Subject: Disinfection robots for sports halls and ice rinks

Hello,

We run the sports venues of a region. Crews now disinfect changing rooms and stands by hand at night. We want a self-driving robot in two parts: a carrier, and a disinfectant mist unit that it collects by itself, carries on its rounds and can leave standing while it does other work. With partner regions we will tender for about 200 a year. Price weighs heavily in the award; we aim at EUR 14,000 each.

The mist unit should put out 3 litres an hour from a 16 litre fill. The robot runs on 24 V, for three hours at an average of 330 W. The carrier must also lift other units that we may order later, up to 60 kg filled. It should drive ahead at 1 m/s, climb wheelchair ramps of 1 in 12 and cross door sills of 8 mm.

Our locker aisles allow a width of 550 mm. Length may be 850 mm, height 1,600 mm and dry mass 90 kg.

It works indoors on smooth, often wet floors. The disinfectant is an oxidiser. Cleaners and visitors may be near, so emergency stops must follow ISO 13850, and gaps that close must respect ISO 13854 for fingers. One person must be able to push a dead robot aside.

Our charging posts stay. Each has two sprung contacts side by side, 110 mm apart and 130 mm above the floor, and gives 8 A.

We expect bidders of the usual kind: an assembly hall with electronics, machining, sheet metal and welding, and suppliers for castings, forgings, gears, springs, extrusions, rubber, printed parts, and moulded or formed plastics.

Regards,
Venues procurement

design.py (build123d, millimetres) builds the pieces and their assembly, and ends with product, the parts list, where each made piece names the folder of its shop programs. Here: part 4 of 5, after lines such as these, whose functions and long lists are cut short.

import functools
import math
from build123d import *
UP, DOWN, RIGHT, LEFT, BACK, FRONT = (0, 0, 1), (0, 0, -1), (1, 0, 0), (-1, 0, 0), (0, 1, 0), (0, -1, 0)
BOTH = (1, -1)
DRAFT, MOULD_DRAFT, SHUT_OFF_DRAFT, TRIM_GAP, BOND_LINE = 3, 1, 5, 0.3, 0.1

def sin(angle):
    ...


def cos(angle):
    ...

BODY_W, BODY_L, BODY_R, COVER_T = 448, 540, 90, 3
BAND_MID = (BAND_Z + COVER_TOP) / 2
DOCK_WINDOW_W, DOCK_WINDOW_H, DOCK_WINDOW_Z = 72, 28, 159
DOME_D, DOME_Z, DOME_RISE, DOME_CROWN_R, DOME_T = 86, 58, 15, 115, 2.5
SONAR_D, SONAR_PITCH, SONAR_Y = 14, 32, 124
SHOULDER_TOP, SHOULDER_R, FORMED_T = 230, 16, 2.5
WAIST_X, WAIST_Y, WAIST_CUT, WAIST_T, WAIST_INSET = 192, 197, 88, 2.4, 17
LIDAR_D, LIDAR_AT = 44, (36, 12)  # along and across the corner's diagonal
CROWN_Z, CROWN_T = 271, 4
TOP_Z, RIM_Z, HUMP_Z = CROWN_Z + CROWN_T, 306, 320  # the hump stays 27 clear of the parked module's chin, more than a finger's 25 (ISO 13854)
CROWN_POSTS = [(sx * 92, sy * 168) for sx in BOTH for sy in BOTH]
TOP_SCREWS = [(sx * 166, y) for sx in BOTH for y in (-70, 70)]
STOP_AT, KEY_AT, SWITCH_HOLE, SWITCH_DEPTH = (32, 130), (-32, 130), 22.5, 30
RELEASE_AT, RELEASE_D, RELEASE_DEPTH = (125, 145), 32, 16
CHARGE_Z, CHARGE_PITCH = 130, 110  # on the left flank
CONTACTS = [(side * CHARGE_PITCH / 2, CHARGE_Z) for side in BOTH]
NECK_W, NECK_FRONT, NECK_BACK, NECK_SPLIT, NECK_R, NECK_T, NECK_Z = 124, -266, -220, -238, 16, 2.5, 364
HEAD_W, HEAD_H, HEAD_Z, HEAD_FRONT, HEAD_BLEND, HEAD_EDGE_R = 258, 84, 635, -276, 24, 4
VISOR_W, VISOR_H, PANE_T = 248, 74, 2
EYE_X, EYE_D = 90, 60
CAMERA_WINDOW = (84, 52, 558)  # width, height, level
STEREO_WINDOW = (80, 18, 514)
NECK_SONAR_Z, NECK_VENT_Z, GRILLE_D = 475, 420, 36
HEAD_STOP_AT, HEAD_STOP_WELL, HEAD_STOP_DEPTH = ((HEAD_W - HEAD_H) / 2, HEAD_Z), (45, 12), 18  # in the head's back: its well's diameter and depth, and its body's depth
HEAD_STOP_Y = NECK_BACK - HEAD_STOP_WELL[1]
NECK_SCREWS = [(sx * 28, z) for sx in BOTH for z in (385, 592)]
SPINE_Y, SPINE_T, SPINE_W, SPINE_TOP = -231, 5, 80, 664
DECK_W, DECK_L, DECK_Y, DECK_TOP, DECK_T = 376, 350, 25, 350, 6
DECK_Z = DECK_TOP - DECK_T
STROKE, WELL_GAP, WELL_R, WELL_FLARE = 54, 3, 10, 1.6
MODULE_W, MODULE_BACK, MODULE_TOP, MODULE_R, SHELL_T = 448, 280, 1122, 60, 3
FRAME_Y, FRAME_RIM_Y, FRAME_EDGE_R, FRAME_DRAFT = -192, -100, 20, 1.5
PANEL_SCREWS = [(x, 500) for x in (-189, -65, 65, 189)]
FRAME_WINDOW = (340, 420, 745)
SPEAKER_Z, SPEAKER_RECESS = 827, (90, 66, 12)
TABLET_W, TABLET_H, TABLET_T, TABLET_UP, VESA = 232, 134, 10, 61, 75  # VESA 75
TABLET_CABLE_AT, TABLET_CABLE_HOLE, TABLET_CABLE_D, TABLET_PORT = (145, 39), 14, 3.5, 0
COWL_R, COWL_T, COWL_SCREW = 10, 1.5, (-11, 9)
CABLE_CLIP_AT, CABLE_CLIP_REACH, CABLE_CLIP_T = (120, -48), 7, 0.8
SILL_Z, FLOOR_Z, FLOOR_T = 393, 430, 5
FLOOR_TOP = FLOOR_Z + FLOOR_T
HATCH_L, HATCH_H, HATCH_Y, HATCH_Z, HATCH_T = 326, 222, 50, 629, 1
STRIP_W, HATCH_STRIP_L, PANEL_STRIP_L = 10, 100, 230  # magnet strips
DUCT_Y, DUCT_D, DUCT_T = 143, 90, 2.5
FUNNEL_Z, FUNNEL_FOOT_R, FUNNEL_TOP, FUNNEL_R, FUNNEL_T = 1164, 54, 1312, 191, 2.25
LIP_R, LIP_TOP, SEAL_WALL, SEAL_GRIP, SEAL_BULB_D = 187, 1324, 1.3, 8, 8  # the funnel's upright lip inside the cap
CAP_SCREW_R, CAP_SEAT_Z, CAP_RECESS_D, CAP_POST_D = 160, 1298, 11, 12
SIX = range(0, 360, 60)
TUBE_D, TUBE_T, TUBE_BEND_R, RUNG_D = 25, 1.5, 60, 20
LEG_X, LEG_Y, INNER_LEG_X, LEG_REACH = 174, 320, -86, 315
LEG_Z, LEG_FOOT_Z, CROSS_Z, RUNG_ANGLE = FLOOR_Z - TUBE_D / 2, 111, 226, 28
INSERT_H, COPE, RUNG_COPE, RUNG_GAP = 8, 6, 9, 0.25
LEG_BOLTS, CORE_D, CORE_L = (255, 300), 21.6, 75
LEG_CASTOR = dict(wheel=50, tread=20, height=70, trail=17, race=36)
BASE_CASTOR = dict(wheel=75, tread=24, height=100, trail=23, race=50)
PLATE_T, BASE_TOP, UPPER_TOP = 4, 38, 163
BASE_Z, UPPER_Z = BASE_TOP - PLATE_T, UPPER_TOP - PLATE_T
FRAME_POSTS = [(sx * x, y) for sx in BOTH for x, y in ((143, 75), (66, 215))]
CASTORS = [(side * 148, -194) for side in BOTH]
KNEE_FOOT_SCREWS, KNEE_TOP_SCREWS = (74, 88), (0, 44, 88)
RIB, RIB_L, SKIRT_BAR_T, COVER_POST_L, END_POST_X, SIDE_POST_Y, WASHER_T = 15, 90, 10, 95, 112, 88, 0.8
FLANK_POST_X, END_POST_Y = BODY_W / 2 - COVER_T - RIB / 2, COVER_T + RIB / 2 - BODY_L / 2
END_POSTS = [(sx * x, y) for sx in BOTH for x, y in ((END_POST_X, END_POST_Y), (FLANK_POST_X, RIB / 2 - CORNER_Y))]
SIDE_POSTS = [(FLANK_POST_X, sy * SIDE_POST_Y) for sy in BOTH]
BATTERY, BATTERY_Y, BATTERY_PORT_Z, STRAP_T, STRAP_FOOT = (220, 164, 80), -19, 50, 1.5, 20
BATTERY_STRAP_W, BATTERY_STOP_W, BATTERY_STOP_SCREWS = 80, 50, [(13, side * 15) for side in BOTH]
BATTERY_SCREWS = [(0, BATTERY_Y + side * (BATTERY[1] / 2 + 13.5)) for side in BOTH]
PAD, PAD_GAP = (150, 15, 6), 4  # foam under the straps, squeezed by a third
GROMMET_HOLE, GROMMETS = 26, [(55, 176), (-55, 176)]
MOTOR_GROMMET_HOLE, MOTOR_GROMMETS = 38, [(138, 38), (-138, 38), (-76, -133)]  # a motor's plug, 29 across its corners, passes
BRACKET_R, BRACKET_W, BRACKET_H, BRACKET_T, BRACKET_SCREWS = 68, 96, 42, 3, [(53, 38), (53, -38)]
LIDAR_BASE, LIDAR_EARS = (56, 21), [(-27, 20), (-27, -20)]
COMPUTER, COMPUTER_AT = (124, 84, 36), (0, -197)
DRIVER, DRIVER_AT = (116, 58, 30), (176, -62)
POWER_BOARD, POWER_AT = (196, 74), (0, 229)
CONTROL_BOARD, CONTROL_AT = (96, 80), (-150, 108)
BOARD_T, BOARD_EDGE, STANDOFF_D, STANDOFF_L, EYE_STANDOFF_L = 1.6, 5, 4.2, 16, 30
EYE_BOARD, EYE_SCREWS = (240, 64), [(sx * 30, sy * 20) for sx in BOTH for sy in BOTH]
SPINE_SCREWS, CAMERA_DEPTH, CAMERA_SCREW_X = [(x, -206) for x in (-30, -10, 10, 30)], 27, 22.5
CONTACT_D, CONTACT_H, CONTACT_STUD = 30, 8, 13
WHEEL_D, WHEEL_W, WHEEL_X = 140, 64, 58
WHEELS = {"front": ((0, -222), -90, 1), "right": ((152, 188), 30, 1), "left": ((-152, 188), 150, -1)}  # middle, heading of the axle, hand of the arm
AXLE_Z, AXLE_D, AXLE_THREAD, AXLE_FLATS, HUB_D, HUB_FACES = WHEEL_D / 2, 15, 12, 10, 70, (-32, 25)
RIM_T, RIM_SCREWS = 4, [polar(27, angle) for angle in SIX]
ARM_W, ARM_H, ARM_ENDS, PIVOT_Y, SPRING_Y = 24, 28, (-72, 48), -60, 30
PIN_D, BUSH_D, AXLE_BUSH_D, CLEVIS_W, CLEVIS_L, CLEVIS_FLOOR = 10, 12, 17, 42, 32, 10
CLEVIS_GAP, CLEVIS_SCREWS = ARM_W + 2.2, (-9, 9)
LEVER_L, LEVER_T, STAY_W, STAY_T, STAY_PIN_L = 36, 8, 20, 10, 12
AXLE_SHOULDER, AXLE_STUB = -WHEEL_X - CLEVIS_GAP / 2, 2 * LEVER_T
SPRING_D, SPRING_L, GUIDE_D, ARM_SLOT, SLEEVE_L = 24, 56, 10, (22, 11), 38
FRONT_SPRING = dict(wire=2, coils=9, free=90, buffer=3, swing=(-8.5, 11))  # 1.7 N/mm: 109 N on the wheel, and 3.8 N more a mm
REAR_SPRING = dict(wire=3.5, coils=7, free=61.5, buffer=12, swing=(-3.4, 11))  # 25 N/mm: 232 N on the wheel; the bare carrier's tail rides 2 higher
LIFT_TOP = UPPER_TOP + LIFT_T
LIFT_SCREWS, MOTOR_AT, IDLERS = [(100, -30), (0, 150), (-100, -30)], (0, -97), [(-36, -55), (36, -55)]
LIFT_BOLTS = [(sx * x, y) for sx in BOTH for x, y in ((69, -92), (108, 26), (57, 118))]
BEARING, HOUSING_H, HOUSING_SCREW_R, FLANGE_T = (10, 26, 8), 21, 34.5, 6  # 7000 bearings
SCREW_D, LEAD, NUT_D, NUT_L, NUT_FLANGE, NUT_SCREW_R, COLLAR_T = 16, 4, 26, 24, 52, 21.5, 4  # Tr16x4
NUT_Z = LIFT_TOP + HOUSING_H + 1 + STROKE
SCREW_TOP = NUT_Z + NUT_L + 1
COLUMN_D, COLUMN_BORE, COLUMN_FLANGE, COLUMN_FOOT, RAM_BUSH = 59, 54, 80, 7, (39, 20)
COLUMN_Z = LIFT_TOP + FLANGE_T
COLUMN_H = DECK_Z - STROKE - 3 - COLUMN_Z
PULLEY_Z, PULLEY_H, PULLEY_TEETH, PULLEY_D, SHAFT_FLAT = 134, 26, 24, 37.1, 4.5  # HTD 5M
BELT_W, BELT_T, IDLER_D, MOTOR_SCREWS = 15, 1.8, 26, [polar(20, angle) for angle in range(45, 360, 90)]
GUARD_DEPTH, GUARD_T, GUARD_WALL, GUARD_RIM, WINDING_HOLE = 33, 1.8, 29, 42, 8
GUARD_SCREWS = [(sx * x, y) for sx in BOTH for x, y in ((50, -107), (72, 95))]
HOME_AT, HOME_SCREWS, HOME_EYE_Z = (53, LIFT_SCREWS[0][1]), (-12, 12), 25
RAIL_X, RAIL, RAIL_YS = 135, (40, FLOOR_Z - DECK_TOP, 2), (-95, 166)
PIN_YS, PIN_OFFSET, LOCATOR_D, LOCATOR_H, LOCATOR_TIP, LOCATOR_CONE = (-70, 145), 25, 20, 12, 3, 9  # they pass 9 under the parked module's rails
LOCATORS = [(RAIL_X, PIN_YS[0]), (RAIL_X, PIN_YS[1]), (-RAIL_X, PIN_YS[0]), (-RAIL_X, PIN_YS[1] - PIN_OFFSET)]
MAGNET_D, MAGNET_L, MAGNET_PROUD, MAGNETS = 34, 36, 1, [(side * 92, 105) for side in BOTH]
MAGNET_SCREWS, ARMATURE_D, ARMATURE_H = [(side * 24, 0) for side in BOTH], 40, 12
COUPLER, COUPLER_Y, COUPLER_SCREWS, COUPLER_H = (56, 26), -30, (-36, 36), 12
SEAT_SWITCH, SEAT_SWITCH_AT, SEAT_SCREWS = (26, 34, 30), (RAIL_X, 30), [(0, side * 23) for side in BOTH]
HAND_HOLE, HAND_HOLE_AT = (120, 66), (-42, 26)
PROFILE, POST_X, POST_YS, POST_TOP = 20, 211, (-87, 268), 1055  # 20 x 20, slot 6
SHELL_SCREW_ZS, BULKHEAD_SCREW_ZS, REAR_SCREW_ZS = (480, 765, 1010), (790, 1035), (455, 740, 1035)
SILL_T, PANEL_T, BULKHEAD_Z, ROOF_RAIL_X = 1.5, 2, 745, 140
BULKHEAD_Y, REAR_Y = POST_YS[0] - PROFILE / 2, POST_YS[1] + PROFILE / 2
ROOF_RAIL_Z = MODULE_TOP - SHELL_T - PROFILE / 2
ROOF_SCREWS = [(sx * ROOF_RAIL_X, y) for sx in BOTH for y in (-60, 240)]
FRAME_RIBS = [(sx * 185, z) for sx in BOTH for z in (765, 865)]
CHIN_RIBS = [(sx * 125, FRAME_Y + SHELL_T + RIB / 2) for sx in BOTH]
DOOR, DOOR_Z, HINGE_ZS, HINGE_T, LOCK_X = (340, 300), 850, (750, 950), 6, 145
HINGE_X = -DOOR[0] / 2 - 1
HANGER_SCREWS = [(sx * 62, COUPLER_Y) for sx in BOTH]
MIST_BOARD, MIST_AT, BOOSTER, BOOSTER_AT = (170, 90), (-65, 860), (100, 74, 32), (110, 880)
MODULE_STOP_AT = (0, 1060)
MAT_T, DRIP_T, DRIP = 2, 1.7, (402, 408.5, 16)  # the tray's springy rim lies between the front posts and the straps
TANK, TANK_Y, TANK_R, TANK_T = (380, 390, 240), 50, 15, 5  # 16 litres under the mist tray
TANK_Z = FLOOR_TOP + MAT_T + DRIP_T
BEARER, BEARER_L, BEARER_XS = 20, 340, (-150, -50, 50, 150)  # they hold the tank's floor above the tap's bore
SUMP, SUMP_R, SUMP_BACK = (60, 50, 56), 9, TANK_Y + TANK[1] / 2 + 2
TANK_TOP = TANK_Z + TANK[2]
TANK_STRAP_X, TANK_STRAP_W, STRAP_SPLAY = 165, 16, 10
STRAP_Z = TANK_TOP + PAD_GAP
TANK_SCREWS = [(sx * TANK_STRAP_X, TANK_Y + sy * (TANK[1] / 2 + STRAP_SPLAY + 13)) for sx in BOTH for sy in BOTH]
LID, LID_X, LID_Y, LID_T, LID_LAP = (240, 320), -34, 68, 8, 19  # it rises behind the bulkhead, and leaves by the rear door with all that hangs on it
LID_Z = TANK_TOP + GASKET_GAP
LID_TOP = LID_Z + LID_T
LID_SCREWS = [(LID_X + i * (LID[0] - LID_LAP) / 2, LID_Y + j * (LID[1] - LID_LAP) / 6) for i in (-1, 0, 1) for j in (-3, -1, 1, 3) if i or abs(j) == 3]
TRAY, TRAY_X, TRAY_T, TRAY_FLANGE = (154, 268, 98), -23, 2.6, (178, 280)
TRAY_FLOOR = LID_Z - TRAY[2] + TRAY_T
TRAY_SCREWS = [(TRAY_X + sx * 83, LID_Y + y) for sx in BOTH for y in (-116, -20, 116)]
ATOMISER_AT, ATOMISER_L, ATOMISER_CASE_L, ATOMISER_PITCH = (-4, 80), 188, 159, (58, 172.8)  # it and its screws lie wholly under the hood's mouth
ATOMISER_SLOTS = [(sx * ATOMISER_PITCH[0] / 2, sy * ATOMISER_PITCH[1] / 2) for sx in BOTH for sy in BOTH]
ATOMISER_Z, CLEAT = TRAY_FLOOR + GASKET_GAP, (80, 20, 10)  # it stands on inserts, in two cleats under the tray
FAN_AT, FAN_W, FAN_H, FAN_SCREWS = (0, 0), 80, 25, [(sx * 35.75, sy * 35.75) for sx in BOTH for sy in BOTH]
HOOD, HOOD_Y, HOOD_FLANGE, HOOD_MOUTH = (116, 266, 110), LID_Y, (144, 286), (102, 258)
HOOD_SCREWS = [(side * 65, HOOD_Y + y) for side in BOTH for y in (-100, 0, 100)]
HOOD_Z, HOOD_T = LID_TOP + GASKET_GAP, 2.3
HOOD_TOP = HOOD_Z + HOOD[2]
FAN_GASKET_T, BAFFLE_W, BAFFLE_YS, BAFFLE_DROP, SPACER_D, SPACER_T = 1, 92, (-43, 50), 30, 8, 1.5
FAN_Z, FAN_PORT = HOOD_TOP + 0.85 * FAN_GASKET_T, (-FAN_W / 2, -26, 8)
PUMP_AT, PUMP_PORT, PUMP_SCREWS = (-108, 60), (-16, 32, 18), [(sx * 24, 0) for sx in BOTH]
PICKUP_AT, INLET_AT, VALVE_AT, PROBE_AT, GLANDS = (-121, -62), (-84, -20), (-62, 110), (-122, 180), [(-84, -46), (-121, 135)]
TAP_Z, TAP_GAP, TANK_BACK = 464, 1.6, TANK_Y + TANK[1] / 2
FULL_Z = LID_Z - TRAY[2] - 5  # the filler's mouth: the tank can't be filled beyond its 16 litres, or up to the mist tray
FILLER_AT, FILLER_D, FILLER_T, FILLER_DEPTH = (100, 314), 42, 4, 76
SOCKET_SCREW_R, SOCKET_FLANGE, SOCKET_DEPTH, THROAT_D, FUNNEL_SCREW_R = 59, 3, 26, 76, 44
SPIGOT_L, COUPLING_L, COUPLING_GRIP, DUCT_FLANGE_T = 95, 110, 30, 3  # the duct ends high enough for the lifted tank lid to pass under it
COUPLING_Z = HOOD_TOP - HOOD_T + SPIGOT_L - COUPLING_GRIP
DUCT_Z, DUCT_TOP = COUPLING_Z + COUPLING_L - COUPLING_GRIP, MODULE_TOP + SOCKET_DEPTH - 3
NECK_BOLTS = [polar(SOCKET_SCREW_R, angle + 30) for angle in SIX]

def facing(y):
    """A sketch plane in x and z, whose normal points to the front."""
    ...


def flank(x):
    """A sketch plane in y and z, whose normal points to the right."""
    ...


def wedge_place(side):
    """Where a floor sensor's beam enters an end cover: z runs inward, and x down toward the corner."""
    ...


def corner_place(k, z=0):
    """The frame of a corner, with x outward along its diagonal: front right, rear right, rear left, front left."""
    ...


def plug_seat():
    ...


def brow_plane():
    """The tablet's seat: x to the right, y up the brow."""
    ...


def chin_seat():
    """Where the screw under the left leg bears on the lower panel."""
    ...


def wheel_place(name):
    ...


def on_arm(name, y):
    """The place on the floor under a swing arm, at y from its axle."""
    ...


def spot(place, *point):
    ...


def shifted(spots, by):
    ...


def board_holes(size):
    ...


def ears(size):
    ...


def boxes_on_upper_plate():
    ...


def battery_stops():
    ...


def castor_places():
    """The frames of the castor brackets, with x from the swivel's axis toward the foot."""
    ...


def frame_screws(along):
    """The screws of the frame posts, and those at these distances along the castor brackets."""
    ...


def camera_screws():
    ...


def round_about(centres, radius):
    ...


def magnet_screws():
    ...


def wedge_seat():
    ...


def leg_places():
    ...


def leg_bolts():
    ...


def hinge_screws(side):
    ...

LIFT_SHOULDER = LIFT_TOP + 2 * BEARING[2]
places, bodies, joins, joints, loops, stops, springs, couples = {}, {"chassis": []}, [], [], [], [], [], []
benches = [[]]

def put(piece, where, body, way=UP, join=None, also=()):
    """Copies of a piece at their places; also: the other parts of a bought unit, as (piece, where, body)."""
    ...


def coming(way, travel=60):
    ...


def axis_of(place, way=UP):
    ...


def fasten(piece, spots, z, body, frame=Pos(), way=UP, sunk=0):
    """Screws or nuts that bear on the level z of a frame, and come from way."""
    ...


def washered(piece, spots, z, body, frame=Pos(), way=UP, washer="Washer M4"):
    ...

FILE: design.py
def strap(piece, place, height, pads, body):
    aside()
    name, = put(piece, place, body)
    put("Strap pad", [place * Pos(x, 0, height) for x in pads], body, coming(DOWN, height + 10), (name, "glue"))
    fit(name.lower(), travel=height + 40)


def aside():
    benches.append([])


def fit(name, way=UP, travel=80):
    steps = benches.pop()
    benches[-1] += [{"group": name, "steps": steps}, {"put": ["@" + name], **(way if isinstance(way, dict) else coming(way, travel))}]


def hinge(name, on, place, way=UP, **more):
    joints.append({"name": name, "type": "hinge", "on": on, "moves": name, "at": tuple(place.position), "axis": axis_of(place, way), **more})


def castor(kind, size, name, place, on):
    axle = place * Pos(size["trail"], 0, size["wheel"] / 2 - size["height"]) * Rot(90, 0, 0)
    stem, fork, wheel = put(f"{kind} castor stem", place, on, DOWN, also=[(f"{kind} castor fork", place, f"{name} swivel"), (f"{kind} castor wheel", axle, f"{name} roll")])
    swivel_lock, wheel_lock = ({"holds_by": pair} if kind == "Locking" else {} for pair in ([stem, fork], [fork, wheel]))
    hinge(f"{name} swivel", on, place, **swivel_lock)
    hinge(f"{name} roll", f"{name} swivel", axle, **wheel_lock)


def wheel_unit(name):
    frame, foot, guide, hand = wheel_place(name), on_arm(name, PIVOT_Y), on_arm(name, SPRING_Y), WHEELS[name][2]
    arm, axle, stay, wheel = (f"{name} {link}" for link in ("arm", "axle", "stay", "wheel"))
    kind, swing = ("Front", FRONT_SPRING["swing"]) if name == "front" else ("Rear", REAR_SPRING["swing"])
    outward, inward, seat = axis_of(frame, RIGHT), axis_of(frame, LEFT), AXLE_Z + ARM_H / 2
    pivot, journal = (place * Pos(0, 0, AXLE_Z) * Plane.YZ.location for place in (foot, frame))
    hub, eyes = journal * Pos(0, 0, WHEEL_X), [place * Pos(0, LEVER_L, -CLEVIS_W / 2 - 1.3) for place in (pivot, journal)]
    put("Clevis", foot * Pos(0, 0, BASE_TOP), "chassis")
    fasten("Button screw M6x12", [(0, y) for y in CLEVIS_SCREWS], BASE_Z, "chassis", foot, DOWN)
    buffer, = put(f"{kind} buffer", guide * Pos(0, 0, BASE_TOP), "chassis", join=("Base plate-1", "glue"))
    aside()
    lever, = put("Swing arm", frame * Pos(0, 0, AXLE_Z) * Rot(0, 0, 90 - 90 * hand), arm)
    for bush, place in (("Pivot bush", pivot), ("Axle bush", journal)):
        put(bush, place * Pos(0, 0, ARM_W / 2), arm, outward, (lever, "press"))
        put(bush, place * Rot(180, 0, 0) * Pos(0, 0, ARM_W / 2), arm, inward, (lever, "press"))
    put("Hub stator", hub, axle, outward, also=[("Hub rotor", hub, wheel)])
    put("Torque lever", hub * Pos(0, 0, AXLE_SHOULDER - LEVER_T), axle, inward)
    fasten("Axle nut", [(0, 0)], AXLE_SHOULDER - LEVER_T, axle, hub, DOWN)
    put("Omni rim", hub, wheel, outward)
    fasten("Button screw M4x10", RIM_SCREWS, HUB_FACES[1] + RIM_T, wheel, hub)
    fit(f"{name} drive")
    put("Pivot pin", pivot * Pos(0, 0, -CLEVIS_W / 2), "chassis", inward)
    put("Circlip", pivot * Pos(0, 0, CLEVIS_W / 2 + 0.12) * Rot(0, 0, -90), "chassis")
    aside()
    link, = put("Stay", eyes[1] * Pos(hand * PIVOT_Y / 2, 0, -STAY_T), stay)
    put("Pivot bush", eyes, stay, outward, (link, "press"))
    fit(stay, inward, 30)
    put("Stay pin", pivot * Pos(0, LEVER_L, -CLEVIS_W / 2) * Rot(180, 0, 0), "chassis", coming(inward, 35))
    put("Stay pin", hub * Pos(0, LEVER_L, AXLE_SHOULDER - LEVER_T) * Rot(180, 0, 0), axle, coming(inward, 35))
    post, = put("Spring guide", guide * Pos(0, 0, BASE_TOP), "chassis")
    fasten("Button screw M5x12", [(0, 0)], BASE_Z, "chassis", guide, DOWN)
    sleeve, = put("Bump sleeve", guide * Pos(0, 0, seat + SPRING_L - SLEEVE_L), "chassis", join=(post, "press"))
    spring, = put(f"{kind} spring", guide * Pos(0, 0, seat), "chassis")
    put("Spring cap", guide * Pos(0, 0, seat + SPRING_L), "chassis")
    fasten("Button screw M5x12", [(0, 0)], seat + SPRING_L + PLATE_T, "chassis", guide)
    hinge(arm, "chassis", pivot, (0, 0, hand), range=swing)  # it droops where the floor dips
    hinge(axle, arm, journal)
    hinge(stay, "chassis", eyes[0])
    hinge(wheel, axle, hub)
    loops.append({"between": [stay, axle], "at": spot(eyes[1]), "axis": outward})
    stops.extend({"joint": arm, "at": angle, "between": [lever, rubber]} for angle, rubber in zip(swing, (buffer, sleeve)))
    springs.append({"copy": spring, "from": ["chassis", spot(guide, 0, 0, seat + SPRING_L)], "to": [arm, spot(guide, 0, 0, seat)]})


def standoffs(piece, screws, frame, on, body):
    """They are pressed in from the level 0 of frame."""
    put(piece, [frame * Pos(*screw) for screw in screws], body, axis_of(frame, DOWN), (on, "press"))  # self-clinching


def board(piece, screws, frame, body, length=STANDOFF_L):
    put(piece, frame * Pos(0, 0, length), body, axis_of(frame))
    fasten("Button screw M3x6", screws, length + BOARD_T, body, frame)


def carrier_frame():
    put("Base plate", Pos(0, 0, BASE_Z), "chassis")
    for name in WHEELS:
        wheel_unit(name)
    put("Frame post", [Pos(*at, BASE_TOP) for at in FRAME_POSTS], "chassis")
    put("Castor bracket", castor_places(), "chassis")
    fasten("Button screw M6x16", frame_screws(KNEE_FOOT_SCREWS), BASE_Z, "chassis", way=DOWN)
    tie_mounts("Base plate-1")
    put("Battery", Pos(0, BATTERY_Y, BASE_TOP), "chassis", coming(UP, 130))
    strap("Battery strap", Pos(0, BATTERY_Y, BASE_TOP) * Rot(0, 0, 90), BATTERY[2] + PAD_GAP, [0], "chassis")
    fasten("Button screw M4x6", BATTERY_SCREWS, BASE_TOP + STRAP_T, "chassis")
    for stop in battery_stops():
        put("Battery stop", stop, "chassis", axis_of(stop, RIGHT))
        fasten("Button screw M4x6", BATTERY_STOP_SCREWS, STRAP_T, "chassis", stop)
    aside()
    put("Upper plate", Pos(0, 0, UPPER_Z), "chassis")
    boards = [(piece, board_holes(size), Pos(*at, UPPER_Z)) for piece, size, at in (("Power board", POWER_BOARD, POWER_AT), ("Control board", CONTROL_BOARD, CONTROL_AT))]
    for _, screws, frame in boards:
        standoffs("Standoff", screws, frame, "Upper plate-1", "chassis")
    for piece, spots in (("Grommet", GROMMETS), ("Motor grommet", MOTOR_GROMMETS)):
        put(piece, [Pos(*at, UPPER_Z) for at in spots], "chassis", join=("Upper plate-1", "snap"))
    put("Crown post", [Pos(*at, UPPER_TOP) for at in CROWN_POSTS], "chassis")
    fasten("Button screw M6x16", CROWN_POSTS, UPPER_Z, "chassis", way=DOWN)
    for half in ("Right guard", "Left guard"):
        put(half, Pos(0, 0, UPPER_Z) * Rot(0, 180, 0), "chassis", DOWN)
    fasten("Button screw M3x5", GUARD_SCREWS, UPPER_Z - GUARD_T - 0.05, "chassis", way=DOWN)
    tie_mounts("Upper plate-1")
    fit("upper frame")
    fasten("Button screw M6x16", frame_screws(KNEE_TOP_SCREWS), UPPER_TOP, "chassis")
    for entry in boards:
        board(*entry, "chassis")
    for k, at in enumerate(CASTORS, 1):
        castor("Base", BASE_CASTOR, f"base castor {k}", Pos(*at, BASE_CASTOR["height"]) * Rot(0, 0, 90), "chassis")
    for piece, size, frames in boxes_on_upper_plate():
        put(piece, frames, "chassis")
        fasten("Button screw M4x6", [spot(frame, *ear)[:2] for frame in frames for ear in ears(size)], UPPER_TOP + 2, "chassis")
    for k in range(4):
        corner = corner_place(k, UPPER_TOP)
        bracket, = put("Corner bracket", corner, "chassis")
        fasten("Button screw M4x8", BRACKET_SCREWS, BRACKET_T, "chassis", corner)
        put("Corner lamp", corner * Pos(BRACKET_R, 0, BAND_MID - UPPER_TOP) * Plane.YZ.location, "chassis", axis_of(corner, RIGHT), (bracket, "glue"))
        if k % 2 == 0:
            put("Lidar", corner * Pos(*LIDAR_AT, BRACKET_H), "chassis")
            fasten("Button screw M3x6", shifted(LIDAR_EARS, LIDAR_AT), BRACKET_H + 3, "chassis", corner)


def pulley(at, body):
    name, = put("Pulley", Pos(*at, PULLEY_Z), body, DOWN)
    fasten("Set screw M4", [(0, 0)], SHAFT_FLAT + 8, body, Pos(*at, PULLEY_Z + PULLEY_H - 4) * Plane.YZ.location)
    hinge(body, "chassis", Pos(*at, LIFT_TOP))
    return name


def lift_unit():
    aside()
    put("Lift base", Pos(0, 0, UPPER_TOP), "chassis")
    put("Lift motor", Pos(*MOTOR_AT, LIFT_TOP), "chassis", also=[("Lift motor shaft", Pos(*MOTOR_AT, LIFT_TOP), "lift motor")])
    fasten("Button screw M5x16", shifted(MOTOR_SCREWS, MOTOR_AT), UPPER_TOP, "chassis", way=DOWN)
    for k, at in enumerate(LIFT_SCREWS, 1):
        body = f"lift screw {k}"
        aside()
        put("Bearing housing", Pos(*at, LIFT_TOP), "chassis")
        for z in (LIFT_TOP + BEARING[2], LIFT_TOP):
            put("Bearing outer", Pos(*at, z), "chassis", DOWN, also=[("Bearing inner", Pos(*at, z), body)])
        fit(f"bearing unit {k}")
        put("Lift screw", Pos(*at, LIFT_SHOULDER), body, also=[("Lift nut", Pos(*at, NUT_Z), "deck")])
        put("Pulley spacer", Pos(*at, PULLEY_Z + PULLEY_H), body, DOWN)
        pulley(at, body)
        put("End washer", Pos(*at, PULLEY_Z - 1.2), body, DOWN)
        fasten("Button screw M5x12", [at], PULLEY_Z - 1.2, body, way=DOWN)
        put("Stop collar", Pos(*at, SCREW_TOP), body)
        fasten("Countersunk screw M5x16", [at], SCREW_TOP + COLLAR_T, body)
        put("Lift ram", Pos(*at, NUT_Z + FLANGE_T), "deck")
        fasten("Cap screw M4x12", round_about([at], NUT_SCREW_R), NUT_Z + 2 * FLANGE_T, "deck")
        aside()
        column, = put("Guide column", Pos(*at, COLUMN_Z), "chassis")
        put("Ram bush", Pos(*at, COLUMN_Z + COLUMN_H - RAM_BUSH[1]), "chassis", join=(column, "press"))
        fit(f"guide {k}", travel=180)
        fasten("Cap screw M5x20", round_about([at], HOUSING_SCREW_R), COLUMN_Z + COLUMN_FOOT, "chassis")
    couples.append({"follows": "lift screw 1", "drive": "lift", "ratio": -360 / LEAD, "between": ["Lift screw-1", "Lift nut-1"], "unit": True})
    couples.extend({"follows": f"lift screw {k}", "drive": "lift screw 1", "between": [f"Pulley-{k}", "Pulley-1"], "belt": "Lift belt-1"} for k in (2, 3))
    couples.append({"follows": "lift motor", "drive": "lift screw 1", "between": [pulley(MOTOR_AT, "lift motor"), "Pulley-1"], "belt": "Lift belt-1"})
    put("Lift belt", Pos(0, 0, PULLEY_Z + 1.5), "chassis", DOWN)
    for k, at in enumerate(IDLERS, 1):
        put("Tensioner stud", Pos(*at, UPPER_TOP), "chassis", DOWN, also=[("Tensioner roller", Pos(*at, PULLEY_Z), f"tensioner {k}")])
        hinge(f"tensioner {k}", "chassis", Pos(*at, PULLEY_Z + 9))
        couples.append({"follows": f"tensioner {k}", "drive": "lift screw 1", "between": [f"Tensioner roller-{k}", "Pulley-1"], "belt": "Lift belt-1", "crossed": True})
    fasten("Nut M8", IDLERS, LIFT_TOP, "chassis")
    put("Home switch", Pos(*HOME_AT, LIFT_TOP), "chassis")
    fasten("Button screw M3x10", [(0, y) for y in HOME_SCREWS], 3, "chassis", Pos(*HOME_AT, LIFT_TOP))
    tie_mounts("Lift base-1")
    fit("lift unit", travel=150)
    fasten("Cap screw M4x12", LIFT_BOLTS, LIFT_TOP, "chassis")
    joints.append({"name": "lift", "type": "slide", "on": "chassis", "moves": "deck", "at": (*LIFT_SCREWS[0], NUT_Z), "axis": UP, "range": [-STROKE, 0], "holds_by": ["Lift screw-1", "Lift nut-1"]})  # the thread locks itself


def panel_switch(piece, frame, at, thickness, body):
    put(piece, frame * Pos(*at), body, axis_of(frame))
    fasten("Panel nut", [at], -thickness, body, frame, DOWN)


def end_cover(piece, turn):
    outward, inward, face = axis_of(turn, FRONT), axis_of(turn, BACK), turn * facing(-BODY_L / 2).location
    aside()
    cover, = put(piece, turn, "chassis")
    posts = put("Cover post", [turn * Pos(*at, UPPER_Z) for at in END_POSTS], "chassis", inward, (cover, "glue"))
    skirt, = put("Skirt", turn, "chassis", outward)
    joins.extend([skirt, post, "glue"] for post in posts)
    put("Skirt bar", turn * Pos(0, END_POST_Y + (SKIRT_BAR_T - RIB) / 2, UPPER_Z - COVER_POST_L + RIB / 2), "chassis", inward, (skirt, "glue"))
    band, = put("End band", turn, "chassis", outward, (cover, "glue"))
    for corner in (turn * corner_place(0), turn * corner_place(3)):
        put("Amber lens", corner * Pos(0, 0, BAND_MID), "chassis", axis_of(corner, RIGHT), (band, "glue"))
        put("Corner dome", corner * Pos(0, 0, DOME_Z), "chassis", axis_of(corner, RIGHT), (skirt, "glue"))
    for side in BOTH:
        foot = turn * wedge_place(side)
        wedge, = put("Sensor wedge", foot, "chassis", inward, (cover, "glue"))
        put("Floor sensor", foot * wedge_seat().location, "chassis", axis_of(foot * wedge_seat().location), (wedge, "glue"))
    if piece == "Front cover":
        put("Dock window", face * Pos(0, DOCK_WINDOW_Z), "chassis", outward, (cover, "glue"))
        put("Range sensor", face * Pos(0, DOCK_WINDOW_Z, -COVER_T), "chassis", inward, (cover, "glue"))  # it sees feet under the lidars' plane
    else:
        panel_switch("Stop button", face, STOP_AT, COVER_T, "chassis")
        panel_switch("Key switch", face, KEY_AT, COVER_T, "chassis")
    fit(piece.lower(), outward, 130)
    washered("Cap screw M4x100", END_POSTS, UPPER_Z - COVER_POST_L, "chassis", turn, DOWN)


def carrier_covers():
    end_cover("Front cover", Pos())
    end_cover("Rear cover", Rot(0, 0, 180))
    for name, piece, turn in (("right cover", "Side cover", Pos()), ("left cover", "Charging cover", Rot(0, 0, 180))):
        face = turn * flank(BODY_W / 2 - COVER_T).location
        aside()
        cover, = put(piece, face, "chassis")
        put("Side band", face * Pos(0, 0, COVER_T), "chassis", axis_of(face), (cover, "glue"))
        posts = put("Cover post", [turn * Pos(*at, UPPER_Z) for at in SIDE_POSTS], "chassis", axis_of(face, DOWN), (cover, "glue"))
        skirt, = put("Side skirt", face, "chassis", axis_of(face))
        joins.extend([skirt, post, "glue"] for post in posts)
        if piece == "Charging cover":
            put("Dock window", face * Pos(0, CHARGE_Z, COVER_T), "chassis", axis_of(face), (cover, "glue"))
            put("Dock sensor", face * Pos(0, CHARGE_Z), "chassis", axis_of(face, DOWN), (cover, "glue"))
            put("Charging contact", [face * Pos(*at, COVER_T) for at in CONTACTS], "chassis", axis_of(face))
            fasten("Thin nut M10", CONTACTS, 0, "chassis", face, DOWN)
            fasten("Button screw M4x8", CONTACTS, COVER_T - CONTACT_STUD, "chassis", face, DOWN)
        else:
            panel_switch("Release button", face * Pos(0, 0, COVER_T), RELEASE_AT, COVER_T, "chassis")
        put("Sonar", [face * Pos(side * SONAR_Y, BAND_MID) for side in BOTH], "chassis", axis_of(face, DOWN), (cover, "glue"))
        fit(name, axis_of(face))
        washered("Cap screw M4x100", SIDE_POSTS, UPPER_Z - COVER_POST_L, "chassis", turn, DOWN)
    aside()
    put("Shoulder", Pos(), "chassis")
    put("Waist", Pos(), "chassis", join=("Shoulder-1", "glue"))
    tie_mounts("Waist-1")
    fit("slot cover", travel=150)
    put("Crown plate", Pos(0, 0, CROWN_Z), "chassis", coming(UP, 100))
    fasten("Button screw M6x16", CROWN_POSTS, TOP_Z, "chassis")


def neck_and_head():
    spine, front = facing(SPINE_Y + SPINE_T).location, facing(NECK_FRONT + PANE_T).location
    put("Neck spine", Pos(), "chassis")
    washered("Cap screw M4x10", SPINE_SCREWS, TOP_Z + SPINE_T, "chassis")
    put("Top cover", Pos(), "chassis", coming(UP, 400))
    washered("Button screw M4x8", TOP_SCREWS, TOP_Z + FORMED_T, "chassis", washer="Sealing washer")
    put("Service plug", plug_seat().location, "chassis", tuple(plug_seat().z_dir), ("Top cover-1", "snap"))
    put("Depth camera", spine * Pos(0, CAMERA_WINDOW[2], SPINE_T), "chassis", FRONT)
    put("Stereo camera", spine * Pos(0, STEREO_WINDOW[2], SPINE_T), "chassis", FRONT)
    fasten("Button screw M3x10", camera_screws(), 0, "chassis", spine, DOWN)
    tie_mounts("Neck spine-1")
    standoffs("Eye standoff", EYE_SCREWS, spine * Pos(0, HEAD_Z), "Neck spine-1", "chassis")
    board("Eye board", EYE_SCREWS, spine * Pos(0, HEAD_Z), "chassis", EYE_STANDOFF_L)
    aside()
    shell, = put("Head shell", Pos(), "chassis")
    visor = facing(HEAD_FRONT + PANE_T).location * Pos(0, HEAD_Z)
    put("Visor", visor, "chassis", FRONT, (shell, "glue"))
    put("Eye diffuser", [visor * Pos(side * EYE_X, 0, -PANE_T) for side in BOTH], "chassis", BACK, ("Visor-1", "glue"))
    put("Camera window", front * Pos(0, CAMERA_WINDOW[2]), "chassis", FRONT, (shell, "glue"))
    put("Stereo window", front * Pos(0, STEREO_WINDOW[2]), "chassis", FRONT, (shell, "glue"))
    put("Sonar", front * Pos(0, NECK_SONAR_Z, PANE_T - NECK_T), "chassis", BACK, (shell, "glue"))
    fit("face", FRONT)
    aside()
    put("Head back", Pos(), "chassis")
    panel_switch("Head stop button", Plane((HEAD_STOP_AT[0], HEAD_STOP_Y, HEAD_STOP_AT[1]), RIGHT, BACK).location, (0, 0), NECK_T, "chassis")
    fit("head back", BACK)
    fasten("Tapping screw 3.5x16", NECK_SCREWS, -NECK_T, "chassis", spine, DOWN)


def deck_unit():
    put("Bellows", Pos(0, DECK_Y, TOP_Z + FORMED_T), "deck", coming(UP, 100), ("Top cover-1", "glue"))  # each cuff peels off self-adhesive hook-and-loop tape
    aside()
    put("Deck", Pos(0, 0, DECK_Z), "deck")
    put("Deck lip", Pos(0, DECK_Y, DECK_Z), "deck", {"in_place": "opened"}, ("Deck-1", "clamp"))  # stretched over the plate's edge
    put("Locating pin", [Pos(*at, DECK_TOP) for at in LOCATORS], "deck")
    fasten("Nut M8", LOCATORS, DECK_Z, "deck", way=DOWN)
    put("Latch magnet", [Pos(*at, DECK_Z) for at in MAGNETS], "deck", DOWN)
    put("Seat switch", Pos(*SEAT_SWITCH_AT, DECK_Z), "deck", DOWN)
    fasten("Button screw M4x8", magnet_screws() + shifted(SEAT_SCREWS, SEAT_SWITCH_AT), DECK_Z - 3, "deck", way=DOWN)
    put("Deck coupler", Pos(0, COUPLER_Y, DECK_TOP), "deck")
    fasten("Button screw M4x8", [(x, COUPLER_Y) for x in COUPLER_SCREWS], DECK_TOP + 3, "deck")
    tie_mounts("Deck-1", body="deck")
    fit("deck")
    joins.append(["Bellows-1", "Deck lip-1", "glue"])
    put("Washer M8", [Pos(*at, DECK_TOP) for at in LIFT_SCREWS], "deck")
    fasten("Button screw M8x20", LIFT_SCREWS, DECK_TOP + 2 * WASHER_T, "deck")
    put("Deck cover", Pos(*HAND_HOLE_AT, DECK_TOP), "deck")
    fasten("Button screw M4x6", shifted(ears(HAND_HOLE), HAND_HOLE_AT), DECK_TOP + STRAP_T, "deck")


def module_base():
    put("Module floor", Pos(0, 0, FLOOR_Z), "module")
    for piece, side in (("Right rail", 1), ("Left rail", -1)):
        put(piece, Pos(side * RAIL_X, 0, DECK_TOP + RAIL[1] / 2), "module", DOWN)
    fasten("Button screw M5x8", LOCATORS, FLOOR_Z - RAIL[2], "module", way=DOWN)
    put("Armature post", [Pos(*at, DECK_TOP + MAGNET_PROUD + ARMATURE_H) for at in MAGNETS], "module", DOWN)
    fasten("Countersunk screw M6x16", MAGNETS, FLOOR_TOP, "module")
    put("Armature", [Pos(*at, DECK_TOP + MAGNET_PROUD) for at in MAGNETS], "module", DOWN)
    coupler = Pos(0, COUPLER_Y, DECK_TOP + 2 * COUPLER_H) * Rot(180, 0, 0)
    aside()
    put("Coupler hanger", Pos(0, COUPLER_Y, FLOOR_Z) * Rot(180, 0, 0), "module")
    put("Module coupler", coupler, "module", DOWN)
    fasten("Button screw M4x12", [(x, 0) for x in COUPLER_SCREWS], 3, "module", coupler)
    fasten("Lock nut M4", [(x, 0) for x in COUPLER_SCREWS], -STRAP_T, "module", coupler, DOWN)
    fit("coupler", DOWN)
    fasten("Button screw M4x6", HANGER_SCREWS, FLOOR_Z - STRAP_T, "module", way=DOWN)


def module_legs():
    left, inner, *rear = leg_places()
    aside()  # TIG welded
    put("Leg", left, "module")
    put("Cross leg", Pos(LEG_X, -LEG_Y, CROSS_Z) * Rot(0, 0, 90), "module", RIGHT, ("Leg-1", "weld"))
    put("Rung", left * Pos(RUNG_GAP, TUBE_BEND_R, -TUBE_BEND_R) * Rot(-RUNG_ANGLE, 0, 0) * Pos(0, -TUBE_BEND_R, 0), "module", RIGHT, ("Leg-1", "weld"))
    put("Inner leg", inner, "module", {"path": [(2, 0, 1), (12, 0, 8), (40, 0, 0)]}, ("Cross leg-1", "weld"))
    joins.append(["Rung-1", "Inner leg-1", "weld"])
    put("Leg core", [place * facing(LEG_REACH).location for place in (left, inner)], "module", coming(BACK, CORE_L + 10))
    fit("front legs", FRONT, 300)
    aside()
    put("Rear tie", Pos(-LEG_X, LEG_Y, CROSS_Z), "module")
    for place, way in zip(rear, (RIGHT, LEFT)):
        put("Leg", place, "module", way, ("Rear tie-1", "weld"))
    put("Leg core", [place * facing(LEG_REACH).location for place in rear], "module", coming(FRONT, CORE_L + 10))
    fit("rear legs", DOWN)
    fasten("Button screw M5x30", leg_bolts(), FLOOR_Z - TUBE_D, "module", way=DOWN)
    feet = [(LEG_X, -LEG_Y, 185, "Cross leg-1"), (-LEG_X, -LEG_Y, 300, "Leg-1"), (LEG_X, LEG_Y, 180, "Leg-2"), (-LEG_X, LEG_Y, 90, "Leg-3")]
    for k, (x, y, trailing, leg) in enumerate(feet, 1):
        put("Tube insert", Pos(x, y, LEG_FOOT_Z - INSERT_H), "module", DOWN, (leg, "press"))  # its ribs, 0.6 over size, are drawn as squeezed
        castor("Locking" if y > 0 else "Leg", LEG_CASTOR, f"leg castor {k}", Pos(x, y, LEG_FOOT_Z - INSERT_H) * Rot(0, 0, trailing), "module")


def module_frame():
    front = facing(BULKHEAD_Y).location
    put("Sill", [Pos(0, sum(POST_YS) / 2) * Rot(0, 0, angle) for angle in (0, 180)], "module", DOWN)
    for side in BOTH:
        for y, way, levels in ((POST_YS[0], FRONT, BULKHEAD_SCREW_ZS), (POST_YS[1], BACK, REAR_SCREW_ZS)):
            aside()
            post, = put("Module post", Pos(side * POST_X, y, FLOOR_TOP), "module")
            nuts = [(z, (side, 0, 0)) for z in SHELL_SCREW_ZS] + [(z, way) for z in levels]
            put("Slot nut", [Plane((side * POST_X, y, z), Vector(UP).cross(Vector(out)), out).offset(PROFILE / 2).location for z, out in nuts], "module", coming(UP, POST_TOP - FLOOR_TOP))
            fit(f"post {post[-1]}")
    fasten("Cap screw M5x20", [(side * POST_X, y) for side in BOTH for y in POST_YS], FLOOR_Z - SILL_T, "module", way=DOWN)
    aside()
    put("Bulkhead", front, "module")
    standoffs("Standoff", board_holes(MIST_BOARD), front * Pos(*MIST_AT), "Bulkhead-1", "module")
    board("Mist board", board_holes(MIST_BOARD), front * Pos(*MIST_AT), "module")
    put("Booster", front * Pos(*BOOSTER_AT, PANEL_T), "module", FRONT)
    fasten("Button screw M4x10", shifted(ears(BOOSTER), BOOSTER_AT), PANEL_T + 2, "module", front)
    fasten("Lock nut M4", shifted(ears(BOOSTER), BOOSTER_AT), 0, "module", front, DOWN)
    put("Roof rail", [facing(REAR_Y).location * Pos(side * ROOF_RAIL_X, ROOF_RAIL_Z) for side in BOTH], "module", BACK)
    fasten("Button screw M5x16", [(side * ROOF_RAIL_X, ROOF_RAIL_Z) for side in BOTH], PANEL_T, "module", front)
    put("Slot nut", [Pos(*at, MODULE_TOP - SHELL_T) for at in ROOF_SCREWS], "module", coming(BACK, REAR_Y - BULKHEAD_Y))
    tie_mounts("Bulkhead-1", "Roof rail-2", body="module")
    fit("bulkhead", FRONT, 400)
    washered("Button screw M4x8", [(side * POST_X, z) for side in BOTH for z in BULKHEAD_SCREW_ZS], PANEL_T, "module", front)

def wet_system():
    put("Tank mat", Pos(0, 0, FLOOR_TOP), "module", join=("Module floor-1", "glue"))
    put("Drip tray", Pos(0, TANK_Y, FLOOR_TOP + MAT_T + DRIP[2]) * Rot(180, 0, 0), "module")
    put("Tank bearer", [Pos(x, TANK_Y, TANK_Z + BEARER / 2) for x in BEARER_XS], "module", join=("Drip tray-1", "weld"))
    aside()
    put("Tank", Pos(0, 0, TANK_Z), "module")
    put("Filler neck", Pos(*FILLER_AT, FULL_Z), "module", BACK, ("Tank-1", "weld"))  # hot-plate welded
    put("Strainer", Pos(*FILLER_AT, FULL_Z), "module", coming(UP, 70))
    put("Filler cap", Pos(*FILLER_AT, FULL_Z + 1.5), "module")
    put("Lid insert", [Pos(*at, TANK_TOP) for at in LID_SCREWS], "module", join=("Tank-1", "press"))  # set hot
    put("Lid gasket", Pos(0, 0, TANK_TOP), "module")
    wall = Plane((0, SUMP_BACK, TAP_Z), LEFT, BACK).location
    put("Tap washer", wall, "module", BACK)
    put("Drain tap", wall * Pos(0, 0, TAP_GAP), "module", BACK)
    put("Tap nut", wall * Pos(0, 0, -TANK_T) * Rot(180, 0, 0), "module", {"path": [(0, -20, 0), (0, 0, 60), (0, -40, 0), (0, 0, TANK[2])]})
    fit("tank")
    for side in BOTH:
        strap("Tank strap", Pos(side * TANK_STRAP_X, TANK_Y, FLOOR_TOP) * Rot(0, 0, 90), STRAP_Z - FLOOR_TOP, [-100, 100], "module")
    fasten("Button screw M4x6", TANK_SCREWS, FLOOR_TOP + STRAP_T, "module")
    aside()
    put("Tank lid", Pos(0, 0, LID_Z), "module")
    put("Hood insert", [Pos(*at, LID_TOP) for at in HOOD_SCREWS], "module", join=("Tank lid-1", "press"))  # set hot
    put("Gland", [Pos(*at, LID_TOP) for at in GLANDS], "module")
    aside()
    put("Mist tray", Pos(TRAY_X, LID_Y, LID_Z) * Rot(180, 0, 0), "module")
    for sy in BOTH:
        row = Pos(*ATOMISER_AT, TRAY_FLOOR) * Pos(0, sy * ATOMISER_PITCH[1] / 2)
        cleat, = put("Tray cleat", row * Pos(0, 0, -TRAY_T - CLEAT[2] / 2), "module", DOWN, ("Mist tray-1", "weld"))
        put("Lid insert", [row * Pos(side * ATOMISER_PITCH[0] / 2, 0) for side in BOTH], "module", coming(UP, 110), (cleat, "press"))  # set hot
    put("Drain valve", Pos(*VALVE_AT, TRAY_FLOOR - TRAY_T), "module", DOWN)
    fasten("Thin nut M10", [VALVE_AT], TRAY_FLOOR, "module")
    fit("mist tray", DOWN)
    fasten("Tapping screw 3.5x9.5", TRAY_SCREWS, LID_Z - TRAY_T, "module", way=DOWN)
    put("Level probe", Pos(*PROBE_AT, LID_Z), "module", DOWN)
    put("Dip tube", Pos(*PICKUP_AT, LID_TOP), "module", coming(UP, 260))
    put("Tray inlet", Pos(*INLET_AT, LID_TOP), "module")
    put("Pump", Pos(*PUMP_AT, LID_TOP), "module")
    fasten("Tapping screw 2.9x9.5", shifted(PUMP_SCREWS, PUMP_AT), LID_TOP + 3, "module")
    fit("mist unit", travel=290)
    fasten("Button screw M4x16", LID_SCREWS, LID_TOP, "module")
    put("Atomiser", Pos(*ATOMISER_AT, ATOMISER_Z), "module", coming(UP, 120))
    fasten("Button screw M4x8", shifted(ATOMISER_SLOTS, ATOMISER_AT), ATOMISER_Z + 0.8, "module", sunk=100)
    tie_mounts("Module floor-1", "Tank-1", "Tank strap-2", body="module")


def mist_hood():
    bolts, shelf = shifted(FAN_SCREWS, FAN_AT), HOOD_TOP - HOOD_T - BAFFLE_DROP
    put("Hood gasket", Pos(0, 0, LID_TOP), "module")
    aside()
    put("Mist hood", Pos(0, HOOD_Y, HOOD_Z), "module")
    put("Hood spigot", Pos(0, DUCT_Y, HOOD_TOP - HOOD_T), "module", join=("Mist hood-1", "weld"))
    put("Spigot collar", Pos(0, DUCT_Y, COUPLING_Z - DUCT_FLANGE_T), "module", join=("Hood spigot-1", "weld"))
    put("Fan gasket", Pos(*FAN_AT, HOOD_TOP), "module")
    put("Fan frame", Pos(*FAN_AT, FAN_Z), "module", also=[("Fan impeller", Pos(*FAN_AT, FAN_Z), "fan")])
    hinge("fan", "module", Pos(*FAN_AT, FAN_Z + FAN_H / 2))
    put("Inlet duct", Pos(*FAN_AT, FAN_Z + FAN_H), "module")
    fasten("Cap screw M4x75", bolts, FAN_Z + FAN_H + 6, "module")
    put("Baffle spacer", [Pos(*at, shelf) for at in bolts], "module", coming(DOWN, HOOD[2]))
    put("Baffle", Pos(*FAN_AT, shelf), "module", coming(DOWN, HOOD[2]))
    put("Lock nut M4", [Pos(*at, shelf - SHELL_T) * Rot(180, 0, 0) for at in bolts], "module", coming(DOWN, HOOD[2]))
    fit("hood")
    fasten("Button screw M4x10", HOOD_SCREWS, HOOD_Z + HOOD_T, "module")
    put("Slip coupling", Pos(0, DUCT_Y, COUPLING_Z), "module", join=("Hood spigot-1", "press"))


def module_front():
    face, brow, (width, height, z), inset = facing(FRAME_Y).location, brow_plane().location, FRAME_WINDOW, STRIP_W / 2 + 0.7
    edges = [face * Pos(0, z - height / 2 + inset), *(face * Pos(side * (width / 2 - inset), z) * Rot(0, 0, 90) for side in BOTH)]
    aside()
    frame, = put("Front frame", Pos(), "module")
    put("Cover rib", [Plane((x, BULKHEAD_Y - PANEL_T, z), RIGHT, BACK).location for x, z in FRAME_RIBS] + [Pos(*at, FLOOR_TOP) * Rot(180, 0, 0) for at in CHIN_RIBS], "module", BACK, (frame, "glue"))
    put("Screw pad", [face * Pos(*at, -SHELL_T) * Rot(180, 0, 0) for at in PANEL_SCREWS], "module", BACK, (frame, "glue"))
    put("Chin pad", chin_seat().location * Pos(0, 0, -2 * SHELL_T - BOND_LINE) * Rot(180, 0, 0), "module", BACK, (frame, "glue"))
    for edge in edges:
        ledge, = put("Ledge", edge * Pos(0, 0, -2 * SHELL_T), "module", BACK, (frame, "glue"))
        put("Panel magnet", edge * Pos(0, 0, -SHELL_T), "module", FRONT, (ledge, "glue"))
    put("Tablet", brow, "module", axis_of(brow), also=[("Tablet glass", brow * Pos(0, 0, TABLET_T - 1), "module")])
    fasten("Button screw M4x8", [(sx * VESA / 2, sy * VESA / 2) for sx in BOTH for sy in BOTH], -SHELL_T, "module", brow, DOWN)
    put("Tablet clip", brow * Pos(-TABLET_W / 2, -TABLET_H / 2), "module", axis_of(brow), ("Tablet-1", "glue"))
    put("Tablet plug", brow * Pos(TABLET_W / 2, TABLET_PORT), "module", RIGHT, ("Tablet-1", "press"))  # the socket's springs hold it
    fit("front", FRONT, 120)
    fasten("Button screw M4x12", FRAME_RIBS, 0, "module", facing(BULKHEAD_Y).location, DOWN)
    fasten("Button screw M4x16", CHIN_RIBS, FLOOR_Z, "module", way=DOWN, sunk=60)
    for piece, at, screw_at, thickness in (("Cable cowl", TABLET_CABLE_AT, COWL_SCREW, COWL_T), ("Cable clip", CABLE_CLIP_AT, (0, 0), 2 * CABLE_CLIP_T)):
        put(piece, brow * Pos(*at), "module", axis_of(brow))
        fasten("Tapping screw 2.9x9.5", [screw_at], thickness, "module", brow * Pos(*at))
    put("Lower panel", Pos(), "module", FRONT)
    fasten("Tapping screw 3.5x16", PANEL_SCREWS, SHELL_T, "module", face)
    fasten("Tapping screw 3.5x16", [(0, 0)], 0, "module", chin_seat().location)
    aside()
    panel, = put("Upper panel", Pos(), "module")
    keepers = put("Keeper", [edge * Pos(0, 0, -HATCH_T) for edge in edges], "module", BACK, (panel, "glue"))
    put("Speaker bezel", face * Pos(0, SPEAKER_Z), "module", BACK, (panel, "glue"))
    put("Speaker", face * Pos(0, SPEAKER_Z, -3), "module", BACK, ("Speaker bezel-1", "glue"))
    fit("upper panel", FRONT)
    joins.extend([keeper, f"Panel magnet-{k}", "magnet"] for k, keeper in enumerate(keepers, 1))


def module_rear():
    inside, pin = facing(MODULE_BACK).location, [Pos(HINGE_X, MODULE_BACK + HINGE_T, z) for z in HINGE_ZS]
    outside = Plane((0, MODULE_BACK, 0), RIGHT, BACK).location
    lock = outside * Pos(LOCK_X, -DOOR_Z)
    aside()
    put("Rear panel", inside, "module")
    ledge, = put("Ledge", inside * Pos(0, DOOR_Z + DOOR[1] / 2, PANEL_T), "module", FRONT, ("Rear panel-1", "glue"))
    panel_switch("Module stop button", outside, (MODULE_STOP_AT[0], -MODULE_STOP_AT[1]), PANEL_T, "module")
    put("Rear door", inside * Pos(0, DOOR_Z), "door", BACK)
    put("Hinge leaf", pin, "module", BACK, also=[("Door leaf", pin, "door")])
    fasten("Button screw M4x6", hinge_screws(-1), PANEL_T, "module", inside)
    fasten("Button screw M4x6", hinge_screws(1), PANEL_T, "door", inside)
    put("Lock body", lock, "door", BACK, also=[("Lock barrel", lock, "lock")])
    fasten("Panel nut", [(0, 0)], -PANEL_T, "door", lock, DOWN)
    put("Lock cam", lock * Pos(0, 0, -14), "lock", FRONT)
    put("Cam washer", lock * Pos(0, 0, -15), "lock", FRONT)
    fasten("Button screw M4x8", [(0, 0)], -15, "lock", lock, DOWN)
    fit("rear", BACK)
    washered("Button screw M4x8", [(side * POST_X, z) for side in BOTH for z in REAR_SCREW_ZS], 0, "module", inside, DOWN)
    fasten("Button screw M5x16", [(side * ROOF_RAIL_X, ROOF_RAIL_Z) for side in BOTH], 0, "module", inside, DOWN)
    hinge("door", "module", pin[0], range=[0, 180], after={"lock": 90}, holds_by=["Hinge leaf-1", "Door leaf-1"])
    hinge("lock", "door", lock, holds_by=["Lock body-1", "Lock barrel-1"])  # stops inside the lock end its turn at 90 degrees
    stops.append({"joint": "door", "at": 0, "between": ["Rear door-1", ledge]})


def module_shells():
    for piece, side in (("Right shell", 1), ("Left shell", -1)):
        face = Plane((side * MODULE_W / 2, HATCH_Y, HATCH_Z), (0, side, 0), (side, 0, 0)).location
        aside()
        shell, = put(piece, Pos(), "module")
        for edge in BOTH:
            ledge, = put("Ledge", face * Pos(0, edge * HATCH_H / 2, -2 * SHELL_T), "module", axis_of(face, DOWN), (shell, "glue"))
            put("Magnet strip", face * Pos(0, edge * (HATCH_H / 2 - 7), -SHELL_T), "module", axis_of(face), (ledge, "glue"))
        fit(piece.lower(), axis_of(face), 100)
        fasten("White screw M4x8", [(side * (y - HATCH_Y), z - HATCH_Z) for y in POST_YS for z in SHELL_SCREW_ZS], 0, "module", face)
        hatch, = put("Hatch", face * Pos(0, 0, -HATCH_T), "module", axis_of(face))
        joins.extend([hatch, f"Magnet strip-{len(places['Magnet strip']) - k}", "magnet"] for k in (0, 1))
        put("Hatch pull", face, "module", axis_of(face), (hatch, "glue"))
    head, posts = Pos(0, DUCT_Y) * Rot(0, 0, 30), [Rot(0, 0, angle + 30) * Pos(CAP_SCREW_R, 0, CAP_SEAT_Z + FUNNEL_T) for angle in SIX]
    aside()
    put("Roof", Pos(0, 0, MODULE_TOP - SHELL_T), "module")
    put("Funnel neck", Pos(0, DUCT_Y, MODULE_TOP), "module")
    put("Duct seal", Pos(0, DUCT_Y, MODULE_TOP + 1.6), "module", DOWN)
    aside()
    duct, = put("Mist duct", Pos(0, DUCT_Y, DUCT_Z), "module")
    put("Duct flange", Pos(0, DUCT_Y, MODULE_TOP - SHELL_T - DUCT_FLANGE_T), "module", join=(duct, "weld"))
    fit("duct", DOWN)
    fasten("Button screw M4x16", shifted(NECK_BOLTS, (0, DUCT_Y)), MODULE_TOP + SOCKET_FLANGE, "module")
    fasten("Lock nut M4", shifted(NECK_BOLTS, (0, DUCT_Y)), MODULE_TOP - SHELL_T - DUCT_FLANGE_T, "module", way=DOWN)
    fit("roof", travel=220)
    joins.append([duct, "Slip coupling-1", "press"])
    fasten("Button screw M4x8", ROOF_SCREWS, MODULE_TOP, "module")
    put("Funnel", head, "module", join=("Funnel neck-1", "glue"))  # the bond seals the throat
    fasten("Tapping screw 3.5x9.5", round_about([(0, DUCT_Y)], FUNNEL_SCREW_R), FUNNEL_Z + FUNNEL_T, "module")
    put("Edge seal", head * Pos(0, 0, LIP_TOP), "module", join=("Funnel-1", "clamp"))
    aside()
    put("Funnel cap", head, "module")
    put("Cap post", [head * post for post in posts], "module", DOWN, ("Funnel cap-1", "glue"))
    fit("cap")
    for post in posts:
        fasten("Button screw M4x12", [(0, 0)], -FUNNEL_T, "module", head * post, DOWN, sunk=20)


def build():
    carrier_frame()
    lift_unit()
    carrier_covers()
    neck_and_head()
    deck_unit()
    aside()
    module_base()
    wet_system()
    mist_hood()
    module_frame()
    module_front()
    module_legs()
    module_rear()
    module_shells()
    fit("module", {"path": [(0, 0, LOCATOR_H + 3), (-600, 0, 0)]})  # the carrier drives in from the right
    joints.append({"name": "module", "type": "slide", "on": "deck", "moves": "module", "at": (*LOCATORS[0], DECK_TOP), "axis": UP, "range": [0, 140], "lifts_off": True, "comes_out": True})  # it stands on its legs once the deck is 33 down, and the latch magnets hold it under way


# Wiring
#
# VBAT     battery, 25.2 V, fuse 30 A; charged with 8 A from the contacts on the left flank through an ideal diode and a 10 A fuse
# VTOW     straight from the battery, resettable fuse 1.1 A: the release button passes it as TOW to both drivers, which then lift the three brakes (0.75 A) with the key off, a stop pressed or a fuse blown.
#          With a flat battery, any 24 V on the charging contacts does it. The control board reads TOW: while it is on, the robot halts under power, doesn't set off, and can't be reset.
# VKEY     behind the key switch, fuse 3 A: 12 V converter, and VSTOP (resettable fuse 1.1 A) for the stop circuit and the latch magnets' release coils
# VRIGHT   behind both stop relays, fuse 15 A: right driver (right wheel, lift); each axis has its encoder input, and each wheel its brake output
# VLEFT    the same for the left driver (left and front wheels)
# VMODULE  behind both stop relays and the coupler's relay, fuse 15 A: mist board, for booster (45 V, 3.4 A, to the atomiser), pump, valve, fan, level switches, speaker and tablet
# V12      converter, 5 A: VCOMPUTER (resettable fuse 3 A) for computer, lidars and cameras; +12V (resettable fuse 1.1 A) for control board, lamps, eyes and 5 V sensors
# The stop circuit has two channels, each with its relay. STOP comes through the carrier's two buttons, in its tail and in its head. On a bare deck the seat switch passes it to RUN, the relay's coil.
# A module's rail forces that contact open, and STOP goes on as OUT, through the coupler and the module's button, and returns as BACK. So any open wire or pin stops the robot, and a bare coupler's pads are dead. OUT lights that button red, so it looks live only while it is.
# The key's reset position asks the control board to close the relays again. CAN joins computer, drivers and both microcontrollers; the tablet talks to the computer by Wi-Fi, and its cable only charges it.
# Each sonar has a screened I2C channel of its own behind the control board's multiplexer, and shares it only with the floor sensor of its corner; a channel that hangs is switched out.

INSIDE_BULKHEAD, OUTSIDE_BULKHEAD, TANK_FRONT = BULKHEAD_Y, BULKHEAD_Y - PANEL_T, TANK_Y - TANK[1] / 2
LOOP_AT, EDGE_LANE_X, NECK_LANE_X, WHEEL_LANE_X, SIDES = (-5, 68), 213, 47, 122, (("right", 1), ("left", -1))
DECK_PLUGS = {name: (kind, (HAND_HOLE_AT[0] + HAND_HOLE[0] / 2, y, DECK_Z - 2.9)) for name, kind, y in (("power", "XT30", 12), ("link", "JST SM 10", 38))}
DRIVER_TOP, COMPUTER_TOP = UPPER_TOP + DRIVER[2], UPPER_TOP + COMPUTER[2]

TIES = [  # piece, the way its face looks, and each mount's place and the way that its bundle runs
    ("Upper plate-1", UP, {
        **{f"{name} {end}": ((side * EDGE_LANE_X, y, UPPER_TOP), FRONT) for name, side in SIDES for end, y in (("rear", 35), ("front", -45))},
        **{f"{name} {end} corner": ((side * 198, sy * 162, UPPER_TOP), (-side * sin(35), sy * cos(35), 0)) for name, side in SIDES for end, sy in (("rear", 1), ("front", -1))},
        "crossing": ((110, 102, UPPER_TOP), RIGHT), "converter": ((108, 128, UPPER_TOP), RIGHT), "release": ((122, 160, UPPER_TOP), FRONT), "dock": ((-85, -215, UPPER_TOP), FRONT)}),
    ("Upper plate-1", DOWN, {f"{name} wheel": ((side * WHEEL_LANE_X, 104, UPPER_Z), FRONT) for name, side in SIDES}),
    ("Base plate-1", UP, {"battery": ((74, 106, BASE_TOP), (-cos(45), sin(45), 0)), "charging": ((-62, 90, BASE_TOP), RIGHT)}),
    ("Lift base-1", UP, {
        **{f"{name} supply {k}": ((side * x, y, LIFT_TOP), (side * sin(30), -cos(30), 0)) for name, side in SIDES for k, (x, y) in enumerate(((57, 92), (84, 45)), 1)},
        "loop foot": ((*LOOP_AT, LIFT_TOP), RIGHT), "rear lidar": ((-18, 5, LIFT_TOP), FRONT), "neck foot": ((-36, 5, LIFT_TOP), FRONT), "bus": ((-54, 10, LIFT_TOP), FRONT),
        "bus front": ((-56, -66, LIFT_TOP), FRONT), "bus right": ((74, -78, LIFT_TOP), RIGHT), "computer": ((34, -25, LIFT_TOP), FRONT), "past loop": ((4, 36, LIFT_TOP), (sin(35), -cos(35), 0)), "middle": ((8, 100, LIFT_TOP), RIGHT)}),
    ("Waist-1", DOWN, {"waist": ((-54, -141, CROWN_Z - WAIST_T), FRONT)}),
    ("Neck spine-1", FRONT, {"neck": ((-33, SPINE_Y, 430), UP), "cameras": ((33, SPINE_Y, 435), UP)}),
    ("Deck-1", DOWN, {"loop head": ((*LOOP_AT, DECK_Z), LEFT), "deck": ((60, -8, DECK_Z), BACK), "magnet": ((25, 105, DECK_Z), LEFT)}),
    ("Module floor-1", DOWN, {"floor": ((0, -125, FLOOR_Z), FRONT)}),
    ("Tank-1", FRONT, {"tank low": ((0, TANK_FRONT, 520), UP), "tank": ((0, TANK_FRONT, 640), UP)}),
    ("Tank strap-2", UP, {name: ((-TANK_STRAP_X, y, STRAP_Z + STRAP_T), BACK) for name, y in (("strap front", -55), ("strap", 55))}),
    ("Bulkhead-1", FRONT, {name: ((x, OUTSIDE_BULKHEAD, z), UP) for name, x, z in (("feed", -22, 756), ("stop", -81, 765), ("wet", -123, 765), ("atomiser", 110, 770), ("tablet", -20, 975))}),
    ("Bulkhead-1", BACK, {"stop low": ((-81, INSIDE_BULKHEAD, 785), UP), "stop high": ((-ROOF_RAIL_X, INSIDE_BULKHEAD, 1020), UP)}),
    ("Roof rail-2", DOWN, {"rail": ((-ROOF_RAIL_X, 110, ROOF_RAIL_Z - PROFILE / 2), BACK)}),
]
mounts = {}


def tie_mounts(*carriers, body="chassis"):
    for carrier, normal, ties in TIES:
        for name, (at, along) in ties.items() if carrier in carriers else ():
            seat = Plane(at, along, normal)
            piece, join = ("Tank mount", "weld") if carrier == "Tank-1" else ("Tie mount", "glue")
            mounts[name] = *put(piece, seat.location, body, coming(normal, 20), (carrier, join)), seat


def tied(d, *names):
    """Cable ties round a bundle of the diameter d."""
    return {name: {"tie": mounts[name][0], "at": tuple(mounts[name][1].offset(4.6 + d / 2).origin), "along": tuple(mounts[name][1].x_dir)} for name in names}


def header(board_name, ref):
    return {"board": f"{board_name} board-1", "ref": ref}


def end(on, by, at, out, row=None, **more):
    return {"on": on, "by": by, "at": at, "out": out, **({"row": row} if row else {}), **more}


COLOURS = {"GND": "black", "CHARGE": "red", "CANH": "yellow", "CANL": "green", "U": "yellow", "V": "green", "W": "blue"}
